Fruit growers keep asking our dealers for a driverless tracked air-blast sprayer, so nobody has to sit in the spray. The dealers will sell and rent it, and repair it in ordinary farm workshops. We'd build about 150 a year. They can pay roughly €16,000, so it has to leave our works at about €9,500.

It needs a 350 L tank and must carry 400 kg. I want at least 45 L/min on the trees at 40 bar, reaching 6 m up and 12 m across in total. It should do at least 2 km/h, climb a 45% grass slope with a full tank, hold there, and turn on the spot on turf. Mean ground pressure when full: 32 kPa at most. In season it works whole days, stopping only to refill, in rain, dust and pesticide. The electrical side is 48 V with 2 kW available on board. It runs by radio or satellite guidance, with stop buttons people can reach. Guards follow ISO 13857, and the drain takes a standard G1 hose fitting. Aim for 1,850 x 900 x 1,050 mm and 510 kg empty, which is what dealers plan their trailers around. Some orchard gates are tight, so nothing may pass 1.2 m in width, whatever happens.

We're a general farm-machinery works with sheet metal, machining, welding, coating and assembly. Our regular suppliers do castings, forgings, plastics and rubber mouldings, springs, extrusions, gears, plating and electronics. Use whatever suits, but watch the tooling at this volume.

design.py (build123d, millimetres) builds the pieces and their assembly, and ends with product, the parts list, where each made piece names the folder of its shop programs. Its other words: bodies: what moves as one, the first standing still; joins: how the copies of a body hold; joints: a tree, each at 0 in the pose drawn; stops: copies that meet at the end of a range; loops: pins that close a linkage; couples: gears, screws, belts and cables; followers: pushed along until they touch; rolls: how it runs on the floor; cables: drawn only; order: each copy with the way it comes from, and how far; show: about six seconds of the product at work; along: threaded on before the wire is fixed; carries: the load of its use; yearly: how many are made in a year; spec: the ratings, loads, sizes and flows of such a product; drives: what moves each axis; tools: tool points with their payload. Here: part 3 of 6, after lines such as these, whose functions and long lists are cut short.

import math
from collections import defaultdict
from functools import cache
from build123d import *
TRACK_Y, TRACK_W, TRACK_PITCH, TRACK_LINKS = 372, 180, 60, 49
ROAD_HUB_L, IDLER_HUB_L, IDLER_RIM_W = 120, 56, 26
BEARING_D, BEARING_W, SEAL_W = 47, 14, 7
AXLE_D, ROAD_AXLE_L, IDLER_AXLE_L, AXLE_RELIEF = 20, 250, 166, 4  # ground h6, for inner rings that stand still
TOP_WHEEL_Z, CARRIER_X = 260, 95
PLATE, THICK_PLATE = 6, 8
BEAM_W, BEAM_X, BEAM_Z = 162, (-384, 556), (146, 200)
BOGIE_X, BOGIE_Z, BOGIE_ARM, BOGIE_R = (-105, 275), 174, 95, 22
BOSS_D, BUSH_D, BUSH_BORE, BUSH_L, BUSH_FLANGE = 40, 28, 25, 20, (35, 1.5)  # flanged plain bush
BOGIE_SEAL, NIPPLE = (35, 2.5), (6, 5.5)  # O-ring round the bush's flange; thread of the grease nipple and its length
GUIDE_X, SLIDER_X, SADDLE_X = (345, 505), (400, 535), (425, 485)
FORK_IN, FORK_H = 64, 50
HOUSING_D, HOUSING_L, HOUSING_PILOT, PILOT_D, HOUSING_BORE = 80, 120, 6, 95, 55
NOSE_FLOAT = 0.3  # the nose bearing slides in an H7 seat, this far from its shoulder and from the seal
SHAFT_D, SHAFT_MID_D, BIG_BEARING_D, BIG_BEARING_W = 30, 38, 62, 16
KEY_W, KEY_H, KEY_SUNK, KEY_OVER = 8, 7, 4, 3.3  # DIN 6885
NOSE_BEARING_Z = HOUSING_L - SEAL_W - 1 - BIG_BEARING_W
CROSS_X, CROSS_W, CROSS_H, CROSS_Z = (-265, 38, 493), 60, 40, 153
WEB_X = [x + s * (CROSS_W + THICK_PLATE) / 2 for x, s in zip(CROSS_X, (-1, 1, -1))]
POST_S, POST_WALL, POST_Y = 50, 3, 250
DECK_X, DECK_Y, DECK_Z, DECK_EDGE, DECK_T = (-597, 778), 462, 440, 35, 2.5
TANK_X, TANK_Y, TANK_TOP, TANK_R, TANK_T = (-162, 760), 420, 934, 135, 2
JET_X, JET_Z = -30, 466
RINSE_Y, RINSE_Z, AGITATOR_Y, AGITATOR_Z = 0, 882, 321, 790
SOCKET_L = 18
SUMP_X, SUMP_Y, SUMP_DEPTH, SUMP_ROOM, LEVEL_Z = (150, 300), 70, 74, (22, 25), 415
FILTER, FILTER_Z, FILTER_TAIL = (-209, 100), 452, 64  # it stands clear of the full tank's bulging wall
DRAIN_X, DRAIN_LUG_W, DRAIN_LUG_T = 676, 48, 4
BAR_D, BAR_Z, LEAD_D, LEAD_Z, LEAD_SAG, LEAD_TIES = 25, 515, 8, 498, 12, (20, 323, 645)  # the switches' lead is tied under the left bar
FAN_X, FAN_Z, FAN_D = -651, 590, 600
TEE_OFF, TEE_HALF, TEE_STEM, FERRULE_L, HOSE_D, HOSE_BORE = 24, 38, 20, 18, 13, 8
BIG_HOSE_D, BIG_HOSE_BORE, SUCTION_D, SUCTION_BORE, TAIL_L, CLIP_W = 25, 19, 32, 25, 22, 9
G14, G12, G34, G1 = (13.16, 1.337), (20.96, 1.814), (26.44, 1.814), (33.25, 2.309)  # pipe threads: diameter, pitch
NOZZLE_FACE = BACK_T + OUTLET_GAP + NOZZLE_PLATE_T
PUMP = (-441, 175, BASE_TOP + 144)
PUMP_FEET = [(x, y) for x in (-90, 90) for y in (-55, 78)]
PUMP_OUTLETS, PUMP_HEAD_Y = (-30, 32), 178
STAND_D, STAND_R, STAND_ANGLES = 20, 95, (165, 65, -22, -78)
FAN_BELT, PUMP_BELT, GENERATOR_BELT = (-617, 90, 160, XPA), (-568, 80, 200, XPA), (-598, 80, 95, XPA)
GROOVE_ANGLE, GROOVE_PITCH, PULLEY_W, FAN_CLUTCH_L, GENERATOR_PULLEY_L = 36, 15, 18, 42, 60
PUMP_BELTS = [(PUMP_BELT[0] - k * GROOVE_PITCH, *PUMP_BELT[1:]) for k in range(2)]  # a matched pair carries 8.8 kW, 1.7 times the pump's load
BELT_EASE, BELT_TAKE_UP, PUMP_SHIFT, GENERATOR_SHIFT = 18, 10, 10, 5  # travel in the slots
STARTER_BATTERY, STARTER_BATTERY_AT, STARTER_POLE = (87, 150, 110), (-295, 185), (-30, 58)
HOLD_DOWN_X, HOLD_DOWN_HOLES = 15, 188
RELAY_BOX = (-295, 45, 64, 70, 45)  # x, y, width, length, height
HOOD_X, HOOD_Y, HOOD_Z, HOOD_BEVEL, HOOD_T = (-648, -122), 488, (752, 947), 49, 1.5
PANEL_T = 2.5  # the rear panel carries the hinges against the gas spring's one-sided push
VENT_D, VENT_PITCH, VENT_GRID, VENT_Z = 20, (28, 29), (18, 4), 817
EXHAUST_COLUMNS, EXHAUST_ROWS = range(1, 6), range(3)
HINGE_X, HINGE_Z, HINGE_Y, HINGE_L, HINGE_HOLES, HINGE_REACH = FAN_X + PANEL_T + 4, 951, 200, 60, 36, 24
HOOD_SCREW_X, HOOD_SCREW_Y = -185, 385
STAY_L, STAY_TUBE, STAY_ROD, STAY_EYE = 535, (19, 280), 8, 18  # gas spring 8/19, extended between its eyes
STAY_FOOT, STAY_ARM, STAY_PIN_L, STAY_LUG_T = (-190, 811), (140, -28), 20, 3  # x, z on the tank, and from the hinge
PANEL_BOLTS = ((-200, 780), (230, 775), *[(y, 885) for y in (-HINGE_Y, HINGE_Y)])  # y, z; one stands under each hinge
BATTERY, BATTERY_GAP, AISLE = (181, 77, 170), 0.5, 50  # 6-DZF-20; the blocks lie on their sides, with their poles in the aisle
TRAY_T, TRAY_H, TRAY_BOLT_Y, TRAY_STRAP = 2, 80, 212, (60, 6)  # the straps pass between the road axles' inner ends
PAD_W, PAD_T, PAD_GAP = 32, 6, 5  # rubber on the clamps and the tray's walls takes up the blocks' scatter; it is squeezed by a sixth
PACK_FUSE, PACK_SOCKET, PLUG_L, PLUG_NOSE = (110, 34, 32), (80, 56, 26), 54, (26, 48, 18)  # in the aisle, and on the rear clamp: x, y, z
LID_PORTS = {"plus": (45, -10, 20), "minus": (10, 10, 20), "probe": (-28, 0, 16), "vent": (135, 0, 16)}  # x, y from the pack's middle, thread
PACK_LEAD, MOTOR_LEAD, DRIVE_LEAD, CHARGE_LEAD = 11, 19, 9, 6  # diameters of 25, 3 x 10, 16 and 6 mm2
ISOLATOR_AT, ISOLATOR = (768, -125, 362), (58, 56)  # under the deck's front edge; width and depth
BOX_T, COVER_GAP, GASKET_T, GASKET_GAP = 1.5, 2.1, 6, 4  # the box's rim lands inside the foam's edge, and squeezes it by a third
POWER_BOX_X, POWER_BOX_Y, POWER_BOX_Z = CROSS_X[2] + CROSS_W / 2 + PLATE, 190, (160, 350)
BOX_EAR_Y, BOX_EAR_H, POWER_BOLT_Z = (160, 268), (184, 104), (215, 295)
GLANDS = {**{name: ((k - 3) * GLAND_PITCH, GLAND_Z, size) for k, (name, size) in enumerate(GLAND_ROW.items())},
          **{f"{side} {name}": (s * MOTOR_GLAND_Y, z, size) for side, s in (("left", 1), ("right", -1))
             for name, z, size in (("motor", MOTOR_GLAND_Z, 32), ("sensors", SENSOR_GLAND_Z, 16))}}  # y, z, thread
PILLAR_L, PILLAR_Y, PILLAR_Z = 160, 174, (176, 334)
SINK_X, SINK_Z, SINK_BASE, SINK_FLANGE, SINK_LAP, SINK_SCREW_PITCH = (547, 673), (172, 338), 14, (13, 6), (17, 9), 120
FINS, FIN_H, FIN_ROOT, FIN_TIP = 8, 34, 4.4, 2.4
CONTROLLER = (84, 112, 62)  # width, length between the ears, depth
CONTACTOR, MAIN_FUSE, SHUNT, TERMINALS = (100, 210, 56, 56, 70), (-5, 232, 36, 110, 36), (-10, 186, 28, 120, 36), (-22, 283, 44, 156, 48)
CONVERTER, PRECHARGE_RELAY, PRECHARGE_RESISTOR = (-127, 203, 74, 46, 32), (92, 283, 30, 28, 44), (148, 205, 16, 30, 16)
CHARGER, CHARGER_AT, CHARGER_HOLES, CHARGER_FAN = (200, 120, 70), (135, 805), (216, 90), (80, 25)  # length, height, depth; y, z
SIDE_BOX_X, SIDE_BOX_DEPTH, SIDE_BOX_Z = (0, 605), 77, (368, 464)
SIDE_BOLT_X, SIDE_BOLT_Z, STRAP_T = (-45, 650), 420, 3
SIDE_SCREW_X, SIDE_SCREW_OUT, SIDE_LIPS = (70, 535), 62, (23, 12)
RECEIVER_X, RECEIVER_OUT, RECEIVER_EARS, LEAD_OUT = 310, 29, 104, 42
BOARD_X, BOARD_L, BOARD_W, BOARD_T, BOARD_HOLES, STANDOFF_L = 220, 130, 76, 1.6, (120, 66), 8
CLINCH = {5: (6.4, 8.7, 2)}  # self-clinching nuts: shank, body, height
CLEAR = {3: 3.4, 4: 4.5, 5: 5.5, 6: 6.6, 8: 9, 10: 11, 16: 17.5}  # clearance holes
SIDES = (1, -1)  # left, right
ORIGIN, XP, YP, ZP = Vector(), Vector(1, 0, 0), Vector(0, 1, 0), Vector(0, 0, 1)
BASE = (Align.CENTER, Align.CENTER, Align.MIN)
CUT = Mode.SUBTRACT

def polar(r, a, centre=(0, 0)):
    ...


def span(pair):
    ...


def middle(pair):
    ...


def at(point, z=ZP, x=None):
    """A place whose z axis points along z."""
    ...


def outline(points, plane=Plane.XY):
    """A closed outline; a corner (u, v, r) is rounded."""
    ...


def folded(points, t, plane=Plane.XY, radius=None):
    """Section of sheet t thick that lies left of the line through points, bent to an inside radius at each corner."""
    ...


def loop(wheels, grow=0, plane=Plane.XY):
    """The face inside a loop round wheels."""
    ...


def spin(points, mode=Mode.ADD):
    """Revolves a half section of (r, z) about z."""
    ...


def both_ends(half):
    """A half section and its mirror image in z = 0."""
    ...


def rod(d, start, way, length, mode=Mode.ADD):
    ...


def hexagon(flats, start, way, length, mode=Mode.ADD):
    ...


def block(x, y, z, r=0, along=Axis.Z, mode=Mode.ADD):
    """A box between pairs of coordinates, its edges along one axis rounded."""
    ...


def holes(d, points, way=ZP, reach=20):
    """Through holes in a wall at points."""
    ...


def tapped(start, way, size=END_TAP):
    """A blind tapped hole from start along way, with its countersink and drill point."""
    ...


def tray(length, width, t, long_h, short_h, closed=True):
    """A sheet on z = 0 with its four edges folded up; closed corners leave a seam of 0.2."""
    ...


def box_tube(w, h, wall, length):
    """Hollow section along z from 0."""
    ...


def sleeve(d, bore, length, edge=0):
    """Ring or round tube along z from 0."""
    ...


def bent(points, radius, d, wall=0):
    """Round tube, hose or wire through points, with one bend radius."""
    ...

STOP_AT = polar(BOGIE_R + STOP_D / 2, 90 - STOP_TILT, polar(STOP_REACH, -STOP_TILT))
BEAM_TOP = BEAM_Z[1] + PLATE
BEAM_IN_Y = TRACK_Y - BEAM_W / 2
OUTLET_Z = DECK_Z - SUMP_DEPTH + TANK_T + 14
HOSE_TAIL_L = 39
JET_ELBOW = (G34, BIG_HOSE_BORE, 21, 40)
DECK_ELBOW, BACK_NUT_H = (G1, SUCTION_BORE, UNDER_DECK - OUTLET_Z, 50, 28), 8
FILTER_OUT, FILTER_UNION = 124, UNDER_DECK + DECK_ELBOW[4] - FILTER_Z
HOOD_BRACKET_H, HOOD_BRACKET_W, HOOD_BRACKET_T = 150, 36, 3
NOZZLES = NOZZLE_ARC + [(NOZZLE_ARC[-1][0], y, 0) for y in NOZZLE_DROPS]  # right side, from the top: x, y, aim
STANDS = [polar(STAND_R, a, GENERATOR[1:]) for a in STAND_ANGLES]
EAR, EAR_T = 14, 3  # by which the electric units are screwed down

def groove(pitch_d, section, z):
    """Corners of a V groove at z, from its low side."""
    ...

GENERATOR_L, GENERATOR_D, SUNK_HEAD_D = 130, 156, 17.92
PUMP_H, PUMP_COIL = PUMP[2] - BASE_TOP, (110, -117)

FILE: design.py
SUCTION_PORT, RETURN_PORT, RINSE_PORT = (130, 156, -42), (92, 192, 48), (138, 146, 15)  # the return lies behind the regulator, the jets' tap before it
PUMP_FITTINGS = {"Gauge": (-42, 16, 44), "Air chamber": (28, 36, 46), "Regulator": (RETURN_PORT[0], 36, 66)}  # x, boss, top of the boss


@cache
def make_pump_case():
    with BuildPart() as case:
        block((-80, 80), (-70, 70), (-70, 72), 26, Axis.X)
        for x in range(-66, 67, 12):  # fins
            block((x - 2, x + 2), (-44, 44), (70, 80))
        rod(84, XP * -94, XP, 188)
        block((-72, 72), (60, 115), (-32, 32), 8, Axis.Y)
        rod(34, (0, 0, 70), ZP, 24)  # oil cap
        block((-103, -94), (-46, 46), (-46, 46), 8, Axis.X)  # bearing cover, with the clutch's nose and coil
        rod(56, XP * -103, -XP, 14)
        rod(PUMP_COIL[0], XP * PUMP_COIL[1], -XP, 11)
        block((-72, 72), (-60, 60), (-60, 62), 20, Axis.X, CUT)
        rod(22.2, XP * 88, -XP, 220, CUT)
    return case.part


@cache
def make_pump_base():
    with BuildPart() as base:
        block((-64, 64), (-44, 44), (-74, -70))
        for s in SIDES:
            web = [(-44, -70), (44, -70), (105, 4 - PUMP_H), (-75, 4 - PUMP_H)]
            extrude(outline(web, Plane.YZ.offset(s * 62)), 2, both=True)
            block((s * 60, s * 101), (-75, 105), (-PUMP_H, 4 - PUMP_H))
        with BuildSketch(Plane.XY.offset(-PUMP_H)):
            with Locations(*PUMP_FEET):
                SlotCenterToCenter(2 * PUMP_SHIFT, CLEAR[8], rotation=90)
        extrude(amount=4, mode=CUT)
    return base.part


@cache
def make_pump_head():
    y = SUCTION_PORT[1]
    with BuildPart() as head:
        block((-84, 84), (115, 170), (-32, 30), 8, Axis.Y)
        rod(44, (-84, y, SUCTION_PORT[2]), XP, 188)
        rod(SUCTION_BORE, SUCTION_PORT, -XP, 50)
        rod(40, (-84, y - 10, 22), XP, 196)
        rod(HOSE_D + 3, RINSE_PORT, -XP, 40)
        hexagon(30, (-84, y - 10, 22), -XP, 9)
        hexagon(32, (-84, y, SUCTION_PORT[2]), -XP, 9)
        for x in (-48, 0, 48):  # valve plugs
            hexagon(26, (x, y + 16, SUCTION_PORT[2]), YP, 14)
        for x, d, top in PUMP_FITTINGS.values():
            rod(d, (x, y - 10, 22), ZP, top - 22)
        rod(BIG_HOSE_BORE, RETURN_PORT, -YP, 46)
        for x in PUMP_OUTLETS:
            rod(30, (x, PUMP_HEAD_Y, 4), -YP, 30)
            rod(G12[0], (x, PUMP_HEAD_Y, 4), -YP, 16, CUT)
            rod(HOSE_BORE, (x, PUMP_HEAD_Y, 4), -YP, 32, CUT)
        rod(SUCTION_BORE - 3, SUCTION_PORT, -XP, 205, CUT)  # suction gallery
        rod(14, (100, y - 10, 13), -XP, 175, CUT)  # pressure gallery
        rod(BIG_HOSE_BORE - 3, RETURN_PORT, -YP, 50, CUT)
        rod(10, (RETURN_PORT[0], y - 10, 13), ZP, RETURN_PORT[2] - 13, CUT)  # the regulator's seat; its cone and the plungers are left out
        rod(HOSE_BORE, RINSE_PORT, -XP, 42, CUT)
        rod(HOSE_D, RINSE_PORT, -XP, FERRULE_L, CUT)
    return head.part


@cache
def make_air_chamber():
    with BuildPart() as chamber:
        spin([(0, 0), (16, 0), (16, 10), (38, 18, 12), (38, 170, 26), (0, 170)])
    return chamber.part


@cache
def make_regulator():
    with BuildPart() as regulator:
        spin([(0, 0), (17, 0), (17, 14), (14, 16), (14, 84), (8, 90), (8, 104), (24, 106), (24, 120, 4), (0, 120)])
        block((-4, 4), (10, 44), (20, 28))  # release lever
    return regulator.part


@cache
def make_gauge():
    with BuildPart() as gauge:
        hexagon(14, ORIGIN, ZP, 12)
        rod(46, (0, -10, 31), YP, 26)
        rod(49, (0, 11, 31), YP, 5)  # bezel
        rod(40, (0, 14, 31), YP, 2, CUT)
        rod(7, (0, 14, 31), YP, 1.5)  # pointer
        block((-1, 1), (14, 15), (25, 48))
    return gauge.part


@cache
def make_pump_crank():
    """With the pulley and armature of its clutch, drawn engaged; z runs rearward."""
    first, z = (PUMP[0] - belt[0] for belt in PUMP_BELTS)
    vee = groove(*PUMP_BELT[2:], first) + groove(*PUMP_BELT[2:], z)
    rim, lo, hi = vee[0][0], first - PULLEY_W / 2, z + PULLEY_W / 2
    with BuildPart() as crank:
        rod(22, ZP * -86, ZP, 86 + z)
        for k in range(3):
            rod(54, (*polar(12, 120 * k), 48 * k - 60), ZP, 24)  # eccentrics
        spin([(0, lo + 12), (PUMP_COIL[0] / 2 + 2, lo + 12), (PUMP_COIL[0] / 2 + 2, lo), (rim, lo), *vee, (rim, hi),
              (rim - 17, hi), (rim - 17, z), (62, z), (62, hi + 2), (65, hi + 2), (65, hi + 10), (0, hi + 10)])
    return crank.part


VALVE_L = 60


@cache
def make_section_valve():
    """Its G1/2 thread points to -y."""
    with BuildPart() as valve:
        rod(G12[0], ORIGIN, -YP, 12)
        hexagon(27, ORIGIN, YP, 38)
        rod(16, ORIGIN, YP, VALVE_L)
        rod(26, (0, 24, 0), -ZP, 46)  # coil
        rod(14, (0, 24, 0), ZP, 17)
        rod(5, (0, 24, 0), ZP, 25)  # the lever's stem
        rod(HOSE_BORE, YP * -12, YP, VALVE_L + 12, CUT)
        rod(HOSE_D, YP * VALVE_L, -YP, FERRULE_L, CUT)
    return valve.part


@cache
def make_valve_lever():
    """Opens the valve by hand."""
    with BuildPart() as lever:
        rod(9, (0, 24, 17), ZP, 4)
        block((-17, 17), (19, 29), (20, 27), 4)
        rod(5, (0, 24, 0), ZP, 25, CUT)
    return lever.part


# ---------------------------------------------------------------- hoses, as in the product

def on_pump(x, y, z):
    return Vector(PUMP) + (x, y, z)


FILTER_END = Vector(FILTER[0], FILTER[1] + FILTER_TAIL - TAIL_L, FILTER_Z + FILTER_OUT)
SUMP_ENDS = [Vector(x + s * (TANK_T + SOCKET_L + HOSE_TAIL_L - TAIL_L), 0, OUTLET_Z) for x, s in zip(SUMP_X, (-1, 1))]  # rear, front
ELBOW_END, DRAIN_END = Vector(FILTER[0] + DECK_ELBOW[3] - TAIL_L, FILTER[1], OUTLET_Z), Vector(DRAIN_X - HOSE_TAIL_L + TAIL_L, 0, OUTLET_Z)
JET_END = Vector(JET_X - JET_ELBOW[3] + TAIL_L, TANK_Y + SOCKET_L + JET_ELBOW[2], JET_Z)
JETS_X, TEE_SEAT = TANK_X[0] - SOCKET_L - TEE_OFF, TEE_HALF - FERRULE_L
RINSE_END = Vector(JETS_X, AGITATOR_Y, AGITATOR_Z - TEE_SEAT)
LINK_RUN = [Vector(JETS_X, y, z) for y, z in ((AGITATOR_Y, AGITATOR_Z + TEE_SEAT), (AGITATOR_Y, RINSE_Z), (RINSE_Y + TEE_SEAT, RINSE_Z))]
INLET, BYPASS, TAP = on_pump(*SUCTION_PORT) - XP * TAIL_L, on_pump(*RETURN_PORT) - YP * TAIL_L, on_pump(*RINSE_PORT) - XP * FERRULE_L
VALVE_ENDS = [on_pump(x, PUMP_HEAD_Y + VALVE_L - FERRULE_L, 4) for x in PUMP_OUTLETS]
ARC_ENDS = [Vector(FAN_X - NOZZLE_FACE - TEE_OFF, s * NOZZLES[-1][0], FAN_Z + NOZZLES[-1][1] - TEE_HALF + FERRULE_L) for s in SIDES]
UNDER_PLATES, UNDER_DUCT = 282, 266
TIED_RUN = (Vector(-520, 480, 585), Vector(-700, 440, 375), Vector(-712, 362, UNDER_PLATES))  # the left feed hose, clear of the deck's corner
TIED_OFF = (TIED_RUN[2] - TIED_RUN[1]).cross(TIED_RUN[1] - TIED_RUN[0]).normalized() * (HOSE_D + 0.1)  # the right one is tied to it
HOSES = {  # corners, outside diameter, bore
    "Sump hose": ([SUMP_ENDS[0], SUMP_ENDS[0] - XP * 60, ELBOW_END + XP * 120, ELBOW_END], SUCTION_D, SUCTION_BORE),
    "Drain hose": ([SUMP_ENDS[1], DRAIN_END], SUCTION_D, SUCTION_BORE),
    "Suction hose": ([FILTER_END, Vector(FILTER_END.X, INLET.Y, INLET.Z), INLET], SUCTION_D, SUCTION_BORE),
    "Return hose": ([BYPASS, BYPASS + YP * 105, Vector(-235, 482, 515), JET_END - XP * 120, JET_END], BIG_HOSE_D, BIG_HOSE_BORE),
    "Rinse hose": ([TAP, Vector(RINSE_END.X, RINSE_END.Y, TAP.Z), RINSE_END], HOSE_D, HOSE_BORE),
    "Link hose": (LINK_RUN, HOSE_D, HOSE_BORE),
    "Left feed hose": ([VALVE_ENDS[0], VALVE_ENDS[0] + YP * 62, *TIED_RUN, Vector(ARC_ENDS[0].X, ARC_ENDS[0].Y, UNDER_PLATES), ARC_ENDS[0]], HOSE_D, HOSE_BORE),
    "Right feed hose": ([VALVE_ENDS[1], VALVE_ENDS[1] + YP * 62, *[p + TIED_OFF for p in TIED_RUN], Vector(ARC_ENDS[0].X, 325, UNDER_DUCT - 4),
                         Vector(ARC_ENDS[1].X, 0, UNDER_DUCT), Vector(ARC_ENDS[1].X, ARC_ENDS[1].Y, UNDER_PLATES), ARC_ENDS[1]], HOSE_D, HOSE_BORE)}

@cache
def make_hose(name):
    corners, d, bore = HOSES[name]
    return bent(corners, 3 * d, d, (d - bore) / 2)


@cache
def make_hose_clip(d):
    with BuildPart() as clip:
        rod(d + 1.6, ORIGIN, ZP, CLIP_W)
        block((d / 2, d / 2 + 7), (-7, 7), (0, CLIP_W), 3, Axis.Y)  # worm housing
        hexagon(6, (d / 2 + 3.5, 7, CLIP_W / 2), YP, 4)
        holes(d, [ORIGIN])
    return clip.part


@cache
def make_cable_tie():
    with BuildPart() as tie:
        with BuildSketch():
            SlotCenterToCenter(TIED_OFF.length, HOSE_D + 2.4)
            with Locations((0, HOSE_D / 2 + 3)):
                Rectangle(6, 5)
            SlotCenterToCenter(TIED_OFF.length, HOSE_D, mode=CUT)
        extrude(amount=4.8)
    return tie.part


@cache
def make_lead_tie():
    """Round the rail's bar at the origin and the lead toward +x."""
    bundle = [(0, 0, BAR_D / 2), (BAR_Z - LEAD_Z, 0, LEAD_D / 2)]
    with BuildPart() as tie:
        with BuildSketch():
            add(loop(bundle, 1.2))
            with Locations((-BAR_D / 2 - 3, 0)):
                Rectangle(5, 6)
            add(loop(bundle), mode=CUT)
        extrude(amount=4.8)
    return tie.part


# ---------------------------------------------------------------- hood, as in the product

HOOD_SECTION = [(HOOD_Y, HOOD_Z[0]), (HOOD_Y, HOOD_Z[1] - HOOD_BEVEL), (HOOD_Y - HOOD_BEVEL, HOOD_Z[1])]
HINGE_SCREW_Y = [s * HINGE_Y + k * HINGE_HOLES / 2 for s in SIDES for k in SIDES]


@cache
def make_hood():
    (columns, rows), (dx, dz), top = VENT_GRID, VENT_PITCH, HOOD_Z[1]

    def vent(column, row):
        return middle(HOOD_X) + (column - (columns - 1) / 2) * dx, VENT_Z + (row - (rows - 1) / 2) * dz

    with BuildPart() as hood:
        section = HOOD_SECTION + [(-y, z) for y, z in HOOD_SECTION[::-1]]
        extrude(folded(section, HOOD_T, Plane.YZ.offset(HOOD_X[0]), 2 * HOOD_T), span(HOOD_X), dir=XP)
        for s in SIDES:
            with BuildSketch(Plane.XZ.offset(-s * HOOD_Y)):
                with Locations(*[vent(c, r) for c in range(columns) for r in range(rows) if s > 0 or c not in EXHAUST_COLUMNS or r not in EXHAUST_ROWS]):
                    Circle(VENT_D / 2)
                if s < 0:
                    with Locations(vent(middle((EXHAUST_COLUMNS[0], EXHAUST_COLUMNS[-1])), 1)):
                        RectangleRounded((len(EXHAUST_COLUMNS) - 1) * dx + 14, (len(EXHAUST_ROWS) - 1) * dz + 16, 3)
            extrude(amount=5, both=True, mode=CUT)
            block((HOOD_X[0], HINGE_X + 6), (s * HINGE_Y - HINGE_L / 2 - 2, s * HINGE_Y + HINGE_L / 2 + 2), (top - 5, top), mode=CUT)
        holes(CLEAR[5], [(HINGE_X + HINGE_REACH, y, top) for y in HINGE_SCREW_Y], reach=5)
        holes(8, [(HOOD_SCREW_X, s * HOOD_SCREW_Y, top) for s in SIDES], reach=5)
    return hood.part


@cache
def make_hood_panel():
    with BuildPart() as panel:
        extrude(outline(HOOD_SECTION + [(-y, z) for y, z in HOOD_SECTION[::-1]], Plane.YZ), PANEL_T, dir=XP)
        holes(STAND_D + 14, [(0, *p) for p in STANDS if p[1] > HOOD_Z[0]], XP)
        holes(CLEAR[6], [(0, *p) for p in PANEL_BOLTS], XP)
    return panel.part


# Butt hinge 60 x 66, about its pin along y
def hinge_leaf(knuckles):
    """The leaf lies along +x, its back 4 below the pin."""
    with BuildPart() as leaf:
        block((5, HINGE_REACH + 9), (-HINGE_L / 2, HINGE_L / 2), (-4, -2))
        for y0, y1 in knuckles:
            rod(8, YP * y0, YP, y1 - y0)
            block((0, 6), (y0, y1), (-4, -2))
    return leaf.part


@cache
def make_hinge_fixed():
    with BuildPart() as leaf:
        add(hinge_leaf([(-HINGE_L / 2, -10.2), (10.2, HINGE_L / 2)]))
        rod(4, YP * -HINGE_L / 2, YP, HINGE_L)
    return leaf.part


@cache
def make_hinge_moving():
    with BuildPart() as leaf:
        add(hinge_leaf([(-10, 10)]))
        holes(4.1, [ORIGIN], YP)
        holes(CLEAR[5], [(HINGE_REACH, s * HINGE_HOLES / 2) for s in SIDES])
    return leaf.part


# Gas spring on the left. It holds the hood open, and its full length is the hood's stop.
STAY_Y = HOOD_SCREW_Y + (HOOD_BRACKET_W + STAY_PIN_L) / 2
STAY_ENDS = (Vector(HINGE_X + STAY_ARM[0], STAY_Y, HINGE_Z + STAY_ARM[1]), Vector(STAY_FOOT[0], STAY_Y, STAY_FOOT[1]))
STAY_SHUT, STAY_CAP = span(STAY_ENDS).length, 8


def stay_eye(z):
    rod(STAY_EYE, (0, -STAY_EYE / 2, z), YP, STAY_EYE)
    holes(STAY_ROD + 0.1, [ZP * z], YP)


@cache
def make_stay_tube():
    """From its eye along z."""
    d, end = STAY_TUBE
    with BuildPart() as tube:
        rod(12, ORIGIN, ZP, STAY_EYE)
        rod(d, ZP * STAY_EYE, ZP, end - STAY_EYE)
        stay_eye(0)
        rod(d - 3, ZP * (STAY_EYE + STAY_CAP), ZP, end - STAY_EYE - 2 * STAY_CAP, CUT)
        rod(STAY_ROD + 0.1, ZP * end, -ZP, STAY_CAP, CUT)
    return tube.part


@cache
def make_stay_rod():
    """About the tube's eye, with the hood shut."""
    piston = STAY_TUBE[1] - STAY_CAP - (STAY_L - STAY_SHUT)
    with BuildPart() as ram:
        rod(STAY_TUBE[0] - 3.1, ZP * piston, -ZP, STAY_CAP)
        rod(STAY_ROD, ZP * piston, ZP, STAY_SHUT - piston)
        rod(12, ZP * STAY_SHUT, -ZP, STAY_EYE)
        stay_eye(STAY_SHUT)
    return ram.part


@cache
def make_stay_pin():  # ISO 7379, 8 x 20; z = 0 is its shoulder
    with BuildPart() as pin:
        rod(13, ZP * STAY_PIN_L, ZP, 5.5)
        rod(STAY_ROD, ORIGIN, ZP, STAY_PIN_L)
        rod(6, ORIGIN, -ZP, 11)
        hexagon(4, ZP * (STAY_PIN_L + 5.5), -ZP, 3.3, CUT)
    return pin.part


def stay_lug(reach, width):
    """About its hole; the welded edge lies at x = reach."""
    with BuildPart() as lug:
        with BuildSketch():
            add(outline([(-11, -11, 8), (reach - 4, -width / 2), (reach, -width / 2), (reach, width / 2), (reach - 4, width / 2), (-11, 11, 8)]))
            Circle(3.1, mode=CUT)
        extrude(amount=-STAY_LUG_T)
    return lug.part


@cache
def make_tank_lug():
    return stay_lug(TANK_X[0] - HOOD_BRACKET_T - STAY_FOOT[0], 30)


@cache
def make_hood_lug():
    return stay_lug(HOOD_Z[1] - HOOD_T - STAY_ENDS[0].Z, 120)


@cache
def make_hand_screw():  # DIN 653 M6 x 12
    with BuildPart() as screw:
        add(sleeve(24, 0, 5, 0.6))
        rod(6, ORIGIN, -ZP, 12)
    return screw.part


# ---------------------------------------------------------------- batteries

# With the isolator off and its four bolts out, the shut tray is let down to the floor, unplugged, and drawn out forward: it stands 143 high, and the beams clear 153.
BATTERY_X, BATTERY_Z = middle(CROSS_X[1:]), CROSS_Z + TRAY_T
ROW_X = [BATTERY_X + s * (BATTERY[0] + BATTERY_GAP) / 2 for s in SIDES]  # front, rear
POLE_X, POLE_Y, POLE_D, POLE_H, CLAMP_H = 70, 22, 14, 12, 20
CLAMP_HOLES = (15, 2 * TRAY_BOLT_Y + 15)
CLAMP_TAPS = [(0, -CLAMP_H / 2, middle(CLAMP_HOLES) + s * (PACK_SOCKET[1] + EAR) / 2) for s in SIDES]
PACK, PACK_TOP = (2 * BATTERY[0] + BATTERY_GAP, 2 * BATTERY[2] + AISLE), BATTERY_Z + BATTERY[1]
PACK_LID_Z = PACK_TOP + PAD_GAP + BOX_T
CLAMP_TOP, AISLE_BLOCK_H = PACK_LID_Z + CLAMP_H, 30
TRAY_SIZE = [size + 2 * (PAD_GAP + TRAY_T) for size in PACK]
TRAY_BOLTS = [(x, s * TRAY_BOLT_Y) for x in CROSS_X[1:] for s in SIDES]


@cache
def make_battery():
    with BuildPart() as battery:
        Box(*BATTERY, align=BASE)
        fillet(battery.edges().filter_by(Axis.Z) + battery.edges().group_by(Axis.Z)[0], 4)
        for s in SIDES:
            rod(POLE_D, (POLE_X, s * POLE_Y, BATTERY[2]), ZP, POLE_H)
    return battery.part


@cache
def make_battery_tray():
    with BuildPart() as pan:
        tray(*TRAY_SIZE, TRAY_T, TRAY_H, TRAY_H)
    return pan.part


@cache
def make_battery_lid():
    """Lies upside down."""
    with BuildPart() as lid:
        tray(*[size + COVER_LAP for size in TRAY_SIZE], BOX_T, 16, 16)
        for x, y, size in LID_PORTS.values():
            holes(size + 0.4, [(x, -y)], reach=5)
    return lid.part


@cache
def make_battery_gasket():
    return cover_gasket(*TRAY_SIZE)


@cache
def make_pole_boot():
    """z = 0 is the block's face; its lead leaves toward +x. It is 4% under the pole's size."""
    r, lead = POLE_D / 2, PACK_LEAD / 2
    with BuildPart() as boot:
        spin([(0, 0), (r + 2, 0), (r + 2, POLE_H + 2, 2), (0, POLE_H + 2)])
        block((0, 20), (-lead - 1.5, lead + 1.5), (0, POLE_H + 1.5))
        rod(POLE_D - 0.5, ORIGIN, ZP, POLE_H, CUT)
        rod(PACK_LEAD, ZP * POLE_H / 2, XP, 20, CUT)
    return boot.part


@cache
def make_link_cover():
    """Snaps over two facing poles and their link; its slit lies toward +x."""
    with BuildPart() as cover:
        add(sleeve(POLE_D + 4, POLE_D, AISLE - 2))
        block((0, POLE_D), (0.7 - POLE_D / 2, POLE_D / 2 - 0.7), (0, AISLE), mode=CUT)
    return cover.part


STUD_D, STUD_L, STUD_BOOT = 16, 30, (26, 42)


@cache
def make_pack_terminal():
    """Feed-through stud, with its boots."""
    (d, h), size = STUD_BOOT, LID_PORTS["plus"][2]
    with BuildPart() as stud:
        spin([(0, -STUD_L), (STUD_D / 2, -STUD_L, 2), (STUD_D / 2, -10), (size / 2, -10), (size / 2, 0), (d / 2, 0), (d / 2, h, 3), (0, h)])
    return stud.part


@cache
def make_tray_strap():
    """x as in the product, y = 0 on its holes, z = 0 on its top."""
    w, t = TRAY_STRAP
    with BuildPart() as strap:
        block((CROSS_X[1] - 20, CROSS_X[2] + 20), (-w / 2, w / 2), (-t, 0), 10)
        holes(CLEAR[8], [(x, 0) for x in (*CROSS_X[1:], *ROW_X)])
    return strap.part


@cache
def make_battery_clamp():
    with BuildPart() as bar:
        add(box_tube(2 * CLAMP_H, CLAMP_H, POST_WALL, sum(CLAMP_HOLES)))
        holes(CLEAR[8], [ZP * z for z in CLAMP_HOLES], YP)
        holes(5, CLAMP_TAPS, YP, 5)  # M5
    return bar.part


def rubber_strip(length):
    """Along y; z = 0 is its sticky face."""
    with BuildPart() as pad:
        Box(PAD_W, length, PAD_T, align=BASE)
    return pad.part


@cache
def make_long_pad():
    return rubber_strip(PACK[1] - 10)


@cache
def make_short_pad():
    return rubber_strip(PACK[0] - 10)


@cache
def make_aisle_block():
    with BuildPart() as rubber:
        Box(AISLE, AISLE, AISLE_BLOCK_H)
    return rubber.part


def eared(w, h, d):
    """A potted unit with two ears along y."""
    with BuildPart() as case:
        block((-w / 2, w / 2), (-h / 2, h / 2), (0, d), 2, Axis.Y)
        block((-12, 12), (-h / 2 - EAR, h / 2 + EAR), (0, EAR_T), 4)
        holes(CLEAR[5], [(0, s * (h + EAR) / 2) for s in SIDES])
    return case.part


@cache
def make_pack_fuse():
    with BuildPart() as holder:
        Box(*PACK_FUSE, align=BASE)
        fillet(holder.edges().filter_by(Axis.Z), 5)
    return holder.part


def plug_nose(x, mode):
    (length, w, h), z = PLUG_NOSE, PACK_SOCKET[2] / 2
    block((x, x + length), (-w / 2, w / 2), (z - h / 2, z + h / 2), 3, Axis.X, mode)


@cache
def make_battery_socket():
    """Its mouth faces -x."""
    with BuildPart() as socket:
        add(eared(*PACK_SOCKET))
        plug_nose(-PACK_SOCKET[0] / 2, CUT)
    return socket.part


@cache
def make_battery_plug():
    """x = 0 is the socket's mouth."""
    with BuildPart() as plug:
        block((-PLUG_L, 0), (-PACK_SOCKET[1] / 2, PACK_SOCKET[1] / 2), (1, PACK_SOCKET[2] - 1), 4, Axis.X)
        plug_nose(0, Mode.ADD)
    return plug.part


PORT_HEAD = (19, 8)  # flats, height


@cache
def make_battery_probe():
    with BuildPart() as probe:
        hexagon(PORT_HEAD[0], ORIGIN, ZP, PORT_HEAD[1])
        rod(LID_PORTS["probe"][2], ORIGIN, -ZP, 10)
        rod(6, ORIGIN, -ZP, 40)
    return probe.part


@cache
def make_battery_vent():
    """Its membrane is left out"""
    with BuildPart() as vent:
        hexagon(PORT_HEAD[0], ORIGIN, ZP, PORT_HEAD[1])
        rod(LID_PORTS["vent"][2], ORIGIN, -ZP, 10)
        rod(9, ZP * (PORT_HEAD[1] - 2), -ZP, 20, CUT)
        holes(3, [ZP * PORT_HEAD[1] / 2], YP)
    return vent.part


@cache
def make_starter_battery():
    """Its plus pole, toward -y, is tapped M6."""
    (x, y), top = STARTER_POLE, STARTER_BATTERY[2]
    with BuildPart() as battery:
        Box(*STARTER_BATTERY, align=BASE)
        fillet(battery.edges().filter_by(Axis.Z), 4)
        for s in SIDES:
            rod(POLE_D, (x, s * y, top), ZP, POLE_H)
        rod(6, (x, -y, top + POLE_H), -ZP, 11, CUT)
    return battery.part


POLE_FUSE = 24


@cache
def make_pole_fuse():
    with BuildPart() as fuse:
        rod(6, ORIGIN, -ZP, 9)
        block((-POLE_FUSE / 2, POLE_FUSE / 2), (-POLE_FUSE / 2, POLE_FUSE / 2), (0, POLE_FUSE), 3)
    return fuse.part


@cache
def make_hold_down():
    y, top, end = STARTER_BATTERY[1] / 2 + 1, STARTER_BATTERY[2] + PAD_GAP, HOLD_DOWN_HOLES / 2 + 9
    with BuildPart() as strap:
        extrude(folded([(-end, 0), (-y, 0), (-y, top), (y, top), (y, 0), (end, 0)], STRAP_T, Plane.YZ), PAD_W / 2, both=True)
        holes(CLEAR[5], [YP * s * HOLD_DOWN_HOLES / 2 for s in SIDES], reach=5)
    return strap.part


@cache
def make_starter_pad():
    return rubber_strip(STARTER_BATTERY[1] - 10)


@cache
def make_relay_box():
    return eared(*RELAY_BOX[2:])


# ---------------------------------------------------------------- power box; z runs forward from its back, x to the left, y up
# The corners of both boxes, the battery tray and their covers are closed with seam sealer after coating; they are drawn as folded

POWER_MID = middle(POWER_BOX_Z)
WALL_UNITS = {"Contactor": (CONTACTOR, 0), "Main fuse": (MAIN_FUSE, 90), "Shunt": (SHUNT, 90), "Terminal box": (TERMINALS, 90), "Converter": (CONVERTER, 0),
              "Precharge relay": (PRECHARGE_RELAY, 0), "Precharge resistor": (PRECHARGE_RESISTOR, 0)}  # and how far each is turned
WALL_TAPS = [polar(s * (length + EAR) / 2, 90 + turn, (y, z - POWER_MID)) for (y, z, _, length, _), turn in WALL_UNITS.values() for s in SIDES]
POWER_BOLTS, PILLARS = [(POST_Y, z - POWER_MID) for z in POWER_BOLT_Z], [(s * PILLAR_Y, z - POWER_MID) for s in SIDES for z in PILLAR_Z]
SINK_SCREWS = [(j * (span(SINK_X) - SINK_FLANGE[0]) / 2, k * SINK_SCREW_PITCH / 2) for j in SIDES for k in SIDES]  # from the sink's middle
SINK_TAP, BOX_EAR_T = (5, 9.5, 11), PLATE
COVER_LAP, POWER_BOX_DEPTH = 2 * (COVER_GAP + BOX_T), PILLAR_L + BOX_T - GASKET_GAP


@cache
def make_power_box():
    out, (w, h) = middle(SINK_X) - POWER_BOX_X, (span(size) / 2 - lap for size, lap in zip((SINK_X, SINK_Z), SINK_LAP))
    with BuildPart() as box:
        tray(2 * POWER_BOX_Y, span(POWER_BOX_Z), BOX_T, POWER_BOX_DEPTH, POWER_BOX_DEPTH)
        holes(CLEAR[8], PILLARS, reach=5)
        holes(CLINCH[5][0], WALL_TAPS, reach=5)
        for y, z, size in GLANDS.values():
            holes(size + 0.4, [(y, z - POWER_MID)], reach=5)
        for s in SIDES:
            block((s * POWER_BOX_Y - 5, s * POWER_BOX_Y + 5), (-h, h), (out - w, out + w), 4, Axis.X, CUT)
            holes(CLINCH[5][0], [(s * POWER_BOX_Y, v, out + u) for u, v in SINK_SCREWS], XP, 5)
    return box.part


@cache
def make_box_ear():
    with BuildPart() as ear:
        half = [(BOX_EAR_Y[0], BOX_EAR_H[0] / 2, 3), (POWER_BOX_Y + 10, BOX_EAR_H[0] / 2, 10), (BOX_EAR_Y[1], BOX_EAR_H[1] / 2, 10)]
        extrude(outline(both_ends(half)), BOX_EAR_T, dir=ZP)
        holes(CLEAR[8], POWER_BOLTS)
        with Locations(*[(*p, BOX_EAR_T) for p in PILLARS if p[0] > 0]):  # the lower head lies against the cross beam
            CounterSinkHole(CLEAR[8] / 2, SUNK_HEAD_D / 2, counter_sink_angle=90)
    return ear.part


FIN_X = [(k - (FINS - 1) / 2) * (span(SINK_X) - 2 * SINK_FLANGE[0] - FIN_ROOT) / (FINS - 1) for k in range(FINS)]
FIN = ((-FIN_ROOT / 2, SINK_BASE, 3), (-FIN_TIP / 2, SINK_BASE + FIN_H, 1), (FIN_TIP / 2, SINK_BASE + FIN_H, 1), (FIN_ROOT / 2, SINK_BASE, 3))
SINK_EDGE = [(span(SINK_X) / 2, 0, 1), (span(SINK_X) / 2, SINK_FLANGE[1], 1), (span(SINK_X) / 2 - SINK_FLANGE[0], SINK_FLANGE[1], 1)]
SINK_SECTION = [*SINK_EDGE, *[(x + u, v, r) for x in FIN_X for u, v, r in FIN][::-1], *[(-u, v, r) for u, v, r in SINK_EDGE[::-1]]]
SINK_TAPS = [(0, 0, (span(SINK_Z) + s * (CONTROLLER[1] + EAR)) / 2) for s in SIDES]
SINK_HOLES = [(u, 0, span(SINK_Z) / 2 + v) for u, v in SINK_SCREWS]


@cache
def make_heat_sink():
    """Extruded along z; y = 0 is the face that the controller stands on, in thermal paste. Its rim is bedded in sealant on the box."""
    with BuildPart() as sink:
        extrude(outline(SINK_SECTION), span(SINK_Z), dir=ZP)
        holes(CLEAR[5], SINK_HOLES, YP)
        for p in SINK_TAPS:
            tapped(p, YP, SINK_TAP)
    return sink.part


@cache
def make_power_cover():
    """z runs rearward from its face. Nothing is wired to it."""
    with BuildPart() as cover:
        tray(2 * POWER_BOX_Y + COVER_LAP, span(POWER_BOX_Z) + COVER_LAP, BOX_T, 16, 16)
        holes(CLEAR[8], PILLARS, reach=5)
    return cover.part


def cover_gasket(w, h):
    with BuildPart() as gasket:
        with BuildSketch():
            RectangleRounded(w + 2 * BOX_T, h + 2 * BOX_T, 1)
            RectangleRounded(w - 16, h - 16, 3, mode=CUT)
        extrude(amount=GASKET_T)
    return gasket.part


@cache
def make_cover_gasket():
    return cover_gasket(2 * POWER_BOX_Y, span(POWER_BOX_Z))


@cache
def make_pillar():
    with BuildPart() as pillar:
        hexagon(13, ORIGIN, ZP, PILLAR_L)
        rod(8, ORIGIN, ZP, 20, CUT)
        rod(8, ZP * PILLAR_L, -ZP, 20, CUT)
    return pillar.part


@cache
def make_motor_controller():
    return eared(*CONTROLLER)


@cache
def make_charge_regulator():
    (length, height, depth), (fan_size, fan_depth) = CHARGER, CHARGER_FAN
    with BuildPart() as case:
        Box(length, height, depth, align=BASE)
        Box(CHARGER_HOLES[0] + 16, height, EAR_T, align=BASE)
        with Locations(ZP * (depth - 25)), GridLocations(10, 0, 14, 1):  # fins
            Box(7, height, depth, align=BASE, mode=CUT)
        block((-fan_size / 2, fan_size / 2), (-fan_size / 2, fan_size / 2), (depth, depth + fan_depth), 6)
        for r in range(14, fan_size // 2 - 4, 6):  # the fan's grille
            add(sleeve(2 * r + 8, 2 * r, fan_depth).moved(Pos(0, 0, depth)), mode=CUT)
        with GridLocations(*CHARGER_HOLES, 2, 2):
            Cylinder(CLEAR[6] / 2, 4 * EAR_T, mode=CUT)
    return case.part


@cache
def make_main_fuse():
    return eared(*MAIN_FUSE[2:])


@cache
def make_precharge_relay():
    return eared(*PRECHARGE_RELAY[2:])


@cache
def make_precharge_resistor():
    return eared(*PRECHARGE_RESISTOR[2:])


@cache
def make_converter():
    return eared(*CONVERTER[2:])


@cache
def make_contactor():
    return eared(*CONTACTOR[2:])


@cache
def make_shunt():
    return eared(*SHUNT[2:])


@cache
def make_terminal_box():
    return eared(*TERMINALS[2:])


OPERATOR_THREAD, SWITCH_BLOCK, CONTACT_BLOCK, CHARGE_SOCKET_L = (22, 1.5), (40, 36), (32, 40), 30


def switch_block(w, depth):
    """Behind the panel; its ring nut takes the operator's thread."""
    with BuildPart() as body:
        block((-w / 2, w / 2), (-w / 2, w / 2), (0, depth), 5)
        rod(OPERATOR_THREAD[0], ORIGIN, ZP, 14, CUT)
    return body.part


@cache
def make_main_switch():
    return switch_block(*SWITCH_BLOCK)


@cache
def make_stop_contacts():
    return switch_block(*CONTACT_BLOCK)


@cache
def make_switch_knob():
    with BuildPart() as knob:
        rod(OPERATOR_THREAD[0], ORIGIN, -ZP, 12)
        rod(44, ORIGIN, ZP, 10)
        block((-6, 6), (-24, 24), (10, 28), 4)
    return knob.part


@cache
def make_isolator():
    return switch_block(*ISOLATOR)


@cache
def make_isolator_handle():
    with BuildPart() as handle:
        rod(OPERATOR_THREAD[0], ORIGIN, -ZP, 16)
        rod(46, ORIGIN, ZP, 16)
        block((-32, 32), (-7, 7), (16, 42), 5)
    return handle.part


@cache
def make_stop_button():
    with BuildPart() as button:
        spin([(0, -12), (OPERATOR_THREAD[0] / 2, -12), (OPERATOR_THREAD[0] / 2, 0), (15, 0), (15, 9), (9, 9), (9, 16), (20, 16), (20, 28, 7), (0, 28)])
    return button.part


@cache
def make_charge_socket():
    """With its screw cap."""
    with BuildPart() as socket:
        rod(OPERATOR_THREAD[0], ORIGIN, -ZP, CHARGE_SOCKET_L)
        spin([(0, 0), (15, 0), (15, 3), (13, 3), (13, 18, 2), (0, 18)])
    return socket.part


GLAND_CABLE, GLAND_L, GLAND_NUT = {16: 8, 20: 13, 32: 21}, {16: 26, 20: 28, 32: 36}, {16: (5, 22), 20: (5, 26), 32: (7, 41)}  # largest cable; length; height and flats of the nut


@cache
def make_gland(thread):
    with BuildPart() as gland:
        rod(thread, ORIGIN, -ZP, 10)
        hexagon(thread + 4, ORIGIN, ZP, 4)
        spin([(0, 4), (thread / 2 + 2, 4), (thread / 2 + 2, GLAND_L[thread], 5), (0, GLAND_L[thread])])
        holes(GLAND_CABLE[thread], [ORIGIN], reach=GLAND_L[thread])
    return gland.part


@cache
def make_grommet(hole, bore, sheet):
    with BuildPart() as grommet:
        r, lip = hole / 2, hole / 2 + (hole - bore) / 4
        spin([(bore / 2, 2.5), (lip, 2.5, 1), (lip, 0), (r, 0), (r, -sheet), (lip, -sheet), (r - 1, -sheet - 3), (bore / 2, -sheet - 3)])
    return grommet.part


# ---------------------------------------------------------------- side box; z runs outward from its back, x rearward, y up

SIDE_BACK_Y, SIDE_MID = DECK_Y + STRAP_T, (middle(SIDE_BOX_X), middle(SIDE_BOX_Z))
SIDE_L, SIDE_H = span(SIDE_BOX_X), span(SIDE_BOX_Z)
SIDE_GLANDS = ((-26, 18), (-26, 45))  # y, z in the rear end
BOARD_POSTS = [(sx * BOARD_HOLES[0] / 2, sy * BOARD_HOLES[1] / 2) for sx in SIDES for sy in SIDES]
SIDE_SCREWS = [(SIDE_MID[0] - x, s) for x in SIDE_SCREW_X for s in SIDES]


@cache
def make_side_box():
    half, depth = SIDE_H / 2, SIDE_BOX_DEPTH - BOX_T - GASKET_GAP
    with BuildPart() as box:
        tray(SIDE_L, SIDE_H, BOX_T, depth, depth)
        holes(4.2, [(SIDE_MID[0] - BOARD_X + x, y) for x, y in BOARD_POSTS], reach=3)
        holes(CLINCH[5][0], [(x, s * half, SIDE_SCREW_OUT) for x, s in SIDE_SCREWS], YP, 3)
        holes(CLINCH[5][0], [(SIDE_MID[0] - RECEIVER_X + s * RECEIVER_EARS / 2, half, RECEIVER_OUT) for s in SIDES], YP, 3)
        holes(14, [(SIDE_MID[0] - RECEIVER_X, half, LEAD_OUT)], YP, 3)
        holes(16.4, [(SIDE_L / 2, y, z) for y, z in SIDE_GLANDS], XP, 3)
    return box.part


@cache
def make_side_cover():
    """z runs inward from its face. Its lips bear on the box's clinch nuts, and nothing is wired to it."""
    with BuildPart() as cover:
        tray(SIDE_L + COVER_LAP, SIDE_H + COVER_LAP, BOX_T, *SIDE_LIPS)
        holes(CLEAR[5], [(x, s * (SIDE_H + COVER_LAP) / 2, SIDE_BOX_DEPTH - SIDE_SCREW_OUT) for x, s in SIDE_SCREWS], YP, 3)
    return cover.part


@cache
def make_side_gasket():
    return cover_gasket(SIDE_L, SIDE_H)


@cache
def make_box_strap():
    with BuildPart() as strap:
        with BuildSketch():
            RectangleRounded(span(SIDE_BOLT_X) + 30, 30, 6)
            with GridLocations(span(SIDE_BOLT_X), 0, 2, 1):
                Circle(CLEAR[8] / 2, mode=CUT)
        extrude(amount=STRAP_T)
    return strap.part


@cache
def make_receiver():
    with BuildPart() as receiver:
        block((-43, 43), (-24, 24), (0, 38), 8)
        fillet(receiver.edges().group_by(Axis.Z)[-1], 4)
        block((-RECEIVER_EARS / 2 - 8, RECEIVER_EARS / 2 + 8), (-10, 10), (0, EAR_T), 4)
        holes(CLEAR[5], [(s * RECEIVER_EARS / 2, 0) for s in SIDES])
    return receiver.part


@cache
def make_control_board():
    with BuildPart() as board:
        with BuildSketch():
            Rectangle(BOARD_L, BOARD_W)
            with Locations(*BOARD_POSTS):
                Circle(1.6, mode=CUT)
        extrude(amount=BOARD_T)
    return board.part


# ---------------------------------------------------------------- standard parts

FLATS = {5: 8, 6: 10, 8: 13, 10: 16, 16: 24, 20: 30}
HEAD_H = {6: 4, 8: 5.3, 10: 6.4, 16: 10}
NUT_H = {5: 4.7, 6: 5.2, 8: 6.8, 10: 8.4, 20: 18}
NYLON_H = {5: 1.5, 6: 1.8, 8: 2.4, 10: 3, 20: 6}
WASHER = {"Washer M20": (37, 21, 3), "Sealing washer M8": (16, 8.4, 1.6), "Wave washer M6": (12, 6.4, 0.5), "Thick washer M6": (17, 6.4, 3),
          "Thick washer M10": (25, 10.5, 4), "Lock washer M8": (16.6, 8.7, 2.5), "Lock washer M10": (16.6, 10.7, 2.5)}  # outside, bore, thickness
WELD_NUT_H, SMALL_WELD_NUT, THIN_NUT_H, SOCKET_NUT_H = 13, (8, 6.5, 14), 8, 5
HOOD_WELD_NUT = (6, 5, 10)  # thread, height, flats


def hex_head(flats, h):
    hexagon(flats, ORIGIN, ZP, h)
    edge = 0.062 * flats
    spin([(0, 0), (flats / 2, 0), (0.6 * flats, 1.3 * edge), (0.6 * flats, h - 1.3 * edge), (flats / 2, h), (0, h)], Mode.INTERSECT)


def shank(d, length):
    spin([(0, 0), (d / 2, 0), (d / 2, 0.6 - length), (d / 2 - 0.6, -length), (0, -length)])


@cache
def make_bolt(d, length):
    with BuildPart() as bolt:
        hex_head(FLATS[d], HEAD_H[d])
        shank(d, length)
    return bolt.part


@cache
def make_screw(d, length, head_d, head_h, edge):
    """Button, pan or cap head, with a socket."""
    with BuildPart() as screw:
        spin([(0, 0), (head_d / 2, 0), (head_d / 2, head_h, edge), (0, head_h)])
        hexagon(0.6 * d, ZP * head_h, -ZP, 0.55 * head_h, CUT)
        shank(d, length)
    return screw.part


@cache
def make_nut(d, h=None, flats=None):
    with BuildPart() as nut:
        hex_head(flats or FLATS[d], h or NUT_H[d])
        holes(d, [ORIGIN], reach=30)
    return nut.part


@cache
def make_lock_nut(d):
    with BuildPart() as nut:
        add(make_nut(d))
        spin([(d / 2, NUT_H[d]), (0.47 * FLATS[d], NUT_H[d]), (0.4 * FLATS[d], NUT_H[d] + NYLON_H[d]), (d / 2, NUT_H[d] + NYLON_H[d])])
    return nut.part


@cache
def make_ring(d, bore, length):
    """Washer or standoff."""
    return sleeve(d, bore, length)


@cache
def make_bearing_ring(d, bore, width):
    with BuildPart() as ring:
        add(sleeve(d, bore, width))
        chamfer(ring.edges().filter_by(GeomType.CIRCLE), 0.6)
    return ring.part


@cache
def make_clinch_nut(d):
    shank_d, body_d, h = CLINCH[d]
    with BuildPart() as nut:
        spin([(d / 2, -0.9), (shank_d / 2, -0.9), (shank_d / 2, 0), (body_d / 2, 0), (body_d / 2, h), (d / 2, h)])
    return nut.part


@cache
def make_lip_seal(bore, d):
    """Its open side is z = 0."""
    with BuildPart() as seal:
        spin([(d / 2, 0), (d / 2, SEAL_W), (bore / 2 + 1, SEAL_W), (bore / 2, 3), (bore / 2, 1.5), (bore / 2 + 2.5, 1.5), (bore / 2 + 2.5, SEAL_W - 2),
              (d / 2 - 2, SEAL_W - 2), (d / 2 - 2, 0)])
    return seal.part


@cache
def make_bush():
    d, t = BUSH_FLANGE
    with BuildPart() as bush:
        spin([(BUSH_BORE / 2, t), (d / 2, t), (d / 2, 0), (BUSH_D / 2, 0), (BUSH_D / 2, -BUSH_L), (BUSH_BORE / 2, -BUSH_L)])
    return bush.part


@cache
def make_o_ring(bore, cord):
    with BuildPart() as ring:
        Torus((bore + cord) / 2, cord / 2)
    return ring.part


@cache
def make_grease_nipple():
    with BuildPart() as nipple:
        rod(NIPPLE[0], ORIGIN, -ZP, NIPPLE[1])
        hexagon(7, ORIGIN, ZP, 3)
        spin([(0, 3), (2.3, 3), (2.3, 6), (3.25, 7.5), (2, 10.5), (0, 10.5)])
    return nipple.part


@cache
def make_key(w, h, length):
    with BuildPart() as key:
        with BuildSketch(Plane.YZ):
            SlotOverall(length, w, rotation=90)
        extrude(amount=h)
    return key.part


@cache
def make_sunk_screw(d, length):
    with BuildPart() as screw:
        spin([(0, 0), (SUNK_HEAD_D / 2, 0), (d / 2, (d - SUNK_HEAD_D) / 2), (0, (d - SUNK_HEAD_D) / 2)])
        shank(d, length)
        hexagon(5, ORIGIN, -ZP, 3, CUT)
    return screw.part


# ---------------------------------------------------------------- where each copy stands, what it moves with, and how it goes in

places, bodies = defaultdict(list), defaultdict(list, frame=[])
joins, joints, stops, loops, couples, followers, drives = [], [], [], [], [], [], []


def fit(piece, place=Location(), body="frame"):
    """Places a copy, and gives its name."""
    places[piece].append(place)
    name = f"{piece}-{len(places[piece])}"
    bodies[body].append(name)
    return name


def point(place, *local):
    return (place * Pos(*local)).position


def way_of(place, local=ZP):
    return point(place, local) - place.position


def put(copies, way=ZP, travel=1200):
    return {"put": [copies] if isinstance(copies, str) else list(copies), "from": [round(v, 4) for v in way], "travel": travel}


def put_by(copies, *moves):
    return {"put": [copies] if isinstance(copies, str) else list(copies), "path": [[round(v, 2) for v in m] for m in moves]}


def group(name, steps):
    return {"group": name, "steps": steps}


def weld(first, *others):
    """MIG fillets; TIG on the tank, resistance welds on the guard."""
    joins.extend([first, other, "weld"] for other in others)


def hinge(name, on, where, axis, **more):
    joints.append({"name": name, "type": "hinge", "on": on, "moves": name, "at": list(where), "axis": list(axis), **more})


def screw_in(piece, spots, way, body="frame", then=()):
    """Screws or bolts whose heads bear at spots and face way; then: their way on, where there is no straight one.
    Sunk ones, and those of M3 to M5 that have no lock nut, go in with threadlocker, which also seals their holes in the boxes; no join names it"""
    return put_by([fit(piece, at(p, way), body) for p in spots], way * (int(piece.rpartition("x")[2]) + 5), *then)


def washers(piece, spots, way, body="frame"):
    """Lays washers on spots; gives the step, and the spots on top of them."""
    return put([fit(piece, at(p, way), body) for p in spots], way, 10), [Vector(p) + way * WASHER[piece][2] for p in spots]


def lock_in(piece, spots, way, body="frame", then=()):
    """Bolts into tapped holes, each on a lock washer."""
    step, seats = washers("Lock washer " + piece.split()[-1].partition("x")[0], spots, way, body)
    return [step, screw_in(piece, seats, way, body, then)]


def bolt_up(piece, d, spots, way, grip, washer=None, then=(), nut_way=()):
    """Bolts through a grip, each with a lock nut."""
    far, steps = [Vector(p) - way * grip for p in spots], []
    if washer:
        step, spots = washers(washer, spots, way)
        steps.append(step)
    return steps + [screw_in(piece, spots, way, then=then), put_by([fit(f"Lock nut M{d}", at(p, -way)) for p in far], *(nut_way or [way * -2 * d]))]


def bolt_to_deck(piece, d, spots, t):
    """Bolts from above through a foot t thick; the nuts go in over the tracks."""
    return [step for s in SIDES for step in bolt_up(piece, d, [(x, y, DECK_Z + t) for x, y in spots if s * y > 0], ZP, t + DECK_T,
                                                    then=[YP * s * 200], nut_way=[ZP * -45, YP * s * 200])]


def clinch(d, sheet, spots, way):
    nuts = [fit(f"Clinch nut M{d}", at(p, way)) for p in spots]
    joins.extend([nut, sheet, "press"] for nut in nuts)  # the sheet flows into the shank's undercut, which is left out
    return put(nuts, way, 10)


def bearing(size, place, inner_body, outer_body, seat=None):
    """Its outer ring is pressed into seat, or else slides."""
    rings = [fit(f"Bearing {size} inner ring", place, inner_body), fit(f"Bearing {size} outer ring", place, outer_body)]
    if seat:
        joins.append([rings[1], seat, "press"])
    return rings


def end_bolt(place, z, sign, body):
    """Washer and locked M10 bolt in the end of a shaft."""
    way, end = way_of(place) * sign, point(place, 0, 0, z)
    return [put(fit("End washer", at(end, way), body), way, 20), *lock_in("Bolt M10x25", [end + way * PLATE], way, body)]


def key_in(place, shaft_copy, d, z, length, body, width=KEY_W, height=KEY_H, sunk=KEY_SUNK):
    key = fit(f"Key {width}x{height}x{length}", place * Pos(d / 2 - sunk, 0, z), body)
    return put(key, way_of(place, XP), 8)

def wheel_set(name, piece, centre, out, carrier, collar_piece, outside, *way_in):
    """A wheel on its two bearings, clamped between two plates that are outside wide."""
    narrow = piece == "Idler wheel"
    kind, hub_l, axle_l = ("Idler", IDLER_HUB_L, IDLER_AXLE_L) if narrow else ("Road", ROAD_HUB_L, ROAD_AXLE_L)
    seat = hub_l / 2 - SEAL_W - BEARING_W
    wheel = fit(piece, at(centre, out), name)
    steps, ends = [put(wheel)], []
    for way in (out, -out):
        if way != out:
            steps.append(put(fit(f"{kind} spacer", at(centre, out), carrier), way, hub_l + 10))
        steps.append(put(bearing(6204, at(centre + way * seat, way), carrier, name, wheel), way, 50))
        seal = fit("Wheel seal", at(centre + way * (seat + BEARING_W), way), name)
        joins.append([seal, wheel, "press"])  # seals are sold 0.2 over their size and drawn at it
        steps += [put(seal, way, 30), put(fit(collar_piece, at(centre + way * (seat + BEARING_W), way), carrier), way, 40)]
        ends += [put(fit("Washer M20", at(centre + way * outside / 2, way), carrier), way, 60),
                 put(fit("Lock nut M20", at(centre + way * (outside / 2 + WASHER["Washer M20"][2]), way), carrier), way, 55)]
    hinge(name, carrier, centre, YP)
    return wheel, [group(name, steps), put_by("@" + name, *way_in), put(fit(piece.replace("wheel", "axle"), at(centre, out), carrier), out, axle_l + 20), *ends]


def cartridge(name, place, shaft_piece, sleeve_piece):
    """Bearing housing with its shaft, bearings, seal and seal sleeve."""
    way = way_of(place)
    fixed = at(place.position, way)
    housing, spindle = fit("Bearing housing", fixed), fit(shaft_piece, place, name)
    rear, nose = bearing(6206, place * Pos(0, 0, -HOUSING_PILOT), name, "frame", housing), bearing(6206, place * Pos(0, 0, NOSE_BEARING_Z), name, "frame")
    seal = fit("Shaft seal", place * Pos(0, 0, NOSE_BEARING_Z + BIG_BEARING_W + NOSE_FLOAT))
    joins.extend([[rear[0], spindle, "press"], [nose[0], spindle, "press"], [seal, housing, "press"]])
    return spindle, [put(housing), put(rear, -way, 40), put(spindle, way, 340), put(nose, way, 200), put(seal, way, 180),
                     put(fit(sleeve_piece, place * Pos(0, 0, NOSE_BEARING_Z + BIG_BEARING_W), name), way, 180)]


def hand(s):
    return "left" if s > 0 else "right"


TENSION = {}


def track_beam(s):
    y, out = s * TRACK_Y, YP * s
    inner, outer = (fit("Beam side", Pos(0, y + k * s * (BEAM_W - PLATE) / 2, 0)) for k in (-1, 1))
    bosses = [fit("Pivot boss", at((x, y - s * BEAM_W / 2, BOGIE_Z), out, ZP)) for x in BOGIE_X]
    lugs = [fit("Bogie stop", at((x + k * STOP_AT[0], s * BEAM_IN_Y, BOGIE_Z + STOP_AT[1]), -out)) for x in BOGIE_X for k in (-1, 1)]
    top = fit("Beam top", Pos(0, y, BEAM_Z[1]))
    ears = [fit("Carrier lug", at((CARRIER_X, y + k * (FORK_IN + THICK_PLATE) / 2, BEAM_TOP), YP, ZP)) for k in SIDES]
    saddles = [fit("Guide saddle", Pos(x, y, BEAM_TOP)) for x in SADDLE_X]
    guide = fit("Tension guide", at((GUIDE_X[0], y, TOP_WHEEL_Z), XP))
    cap = fit("Guide cap", at((GUIDE_X[0], y, TOP_WHEEL_Z), -XP))
    nut = fit("Weld nut M16", at((GUIDE_X[0] - THICK_PLATE, y, TOP_WHEEL_Z), -XP))
    webs = [fit("Beam web", Pos(x, y, 0)) for x in WEB_X]
    weld(inner, top, *bosses, *lugs, *webs)
    weld(outer, top, *bosses, *webs)
    weld(top, *ears, *saddles, *webs)
    weld(guide, cap, *saddles)
    weld(cap, nut)
    TENSION[s] = (inner, bosses, lugs, guide, nut)
    return group(f"{hand(s)} beam", [put(inner), put(bosses, out, 200), put(webs, out, 200), put(outer, out, 200), put(lugs, -out, 50), put(top), put(ears),
                                     put(saddles), put(guide), put(cap, -XP, 30), put(nut, -XP, 30)])
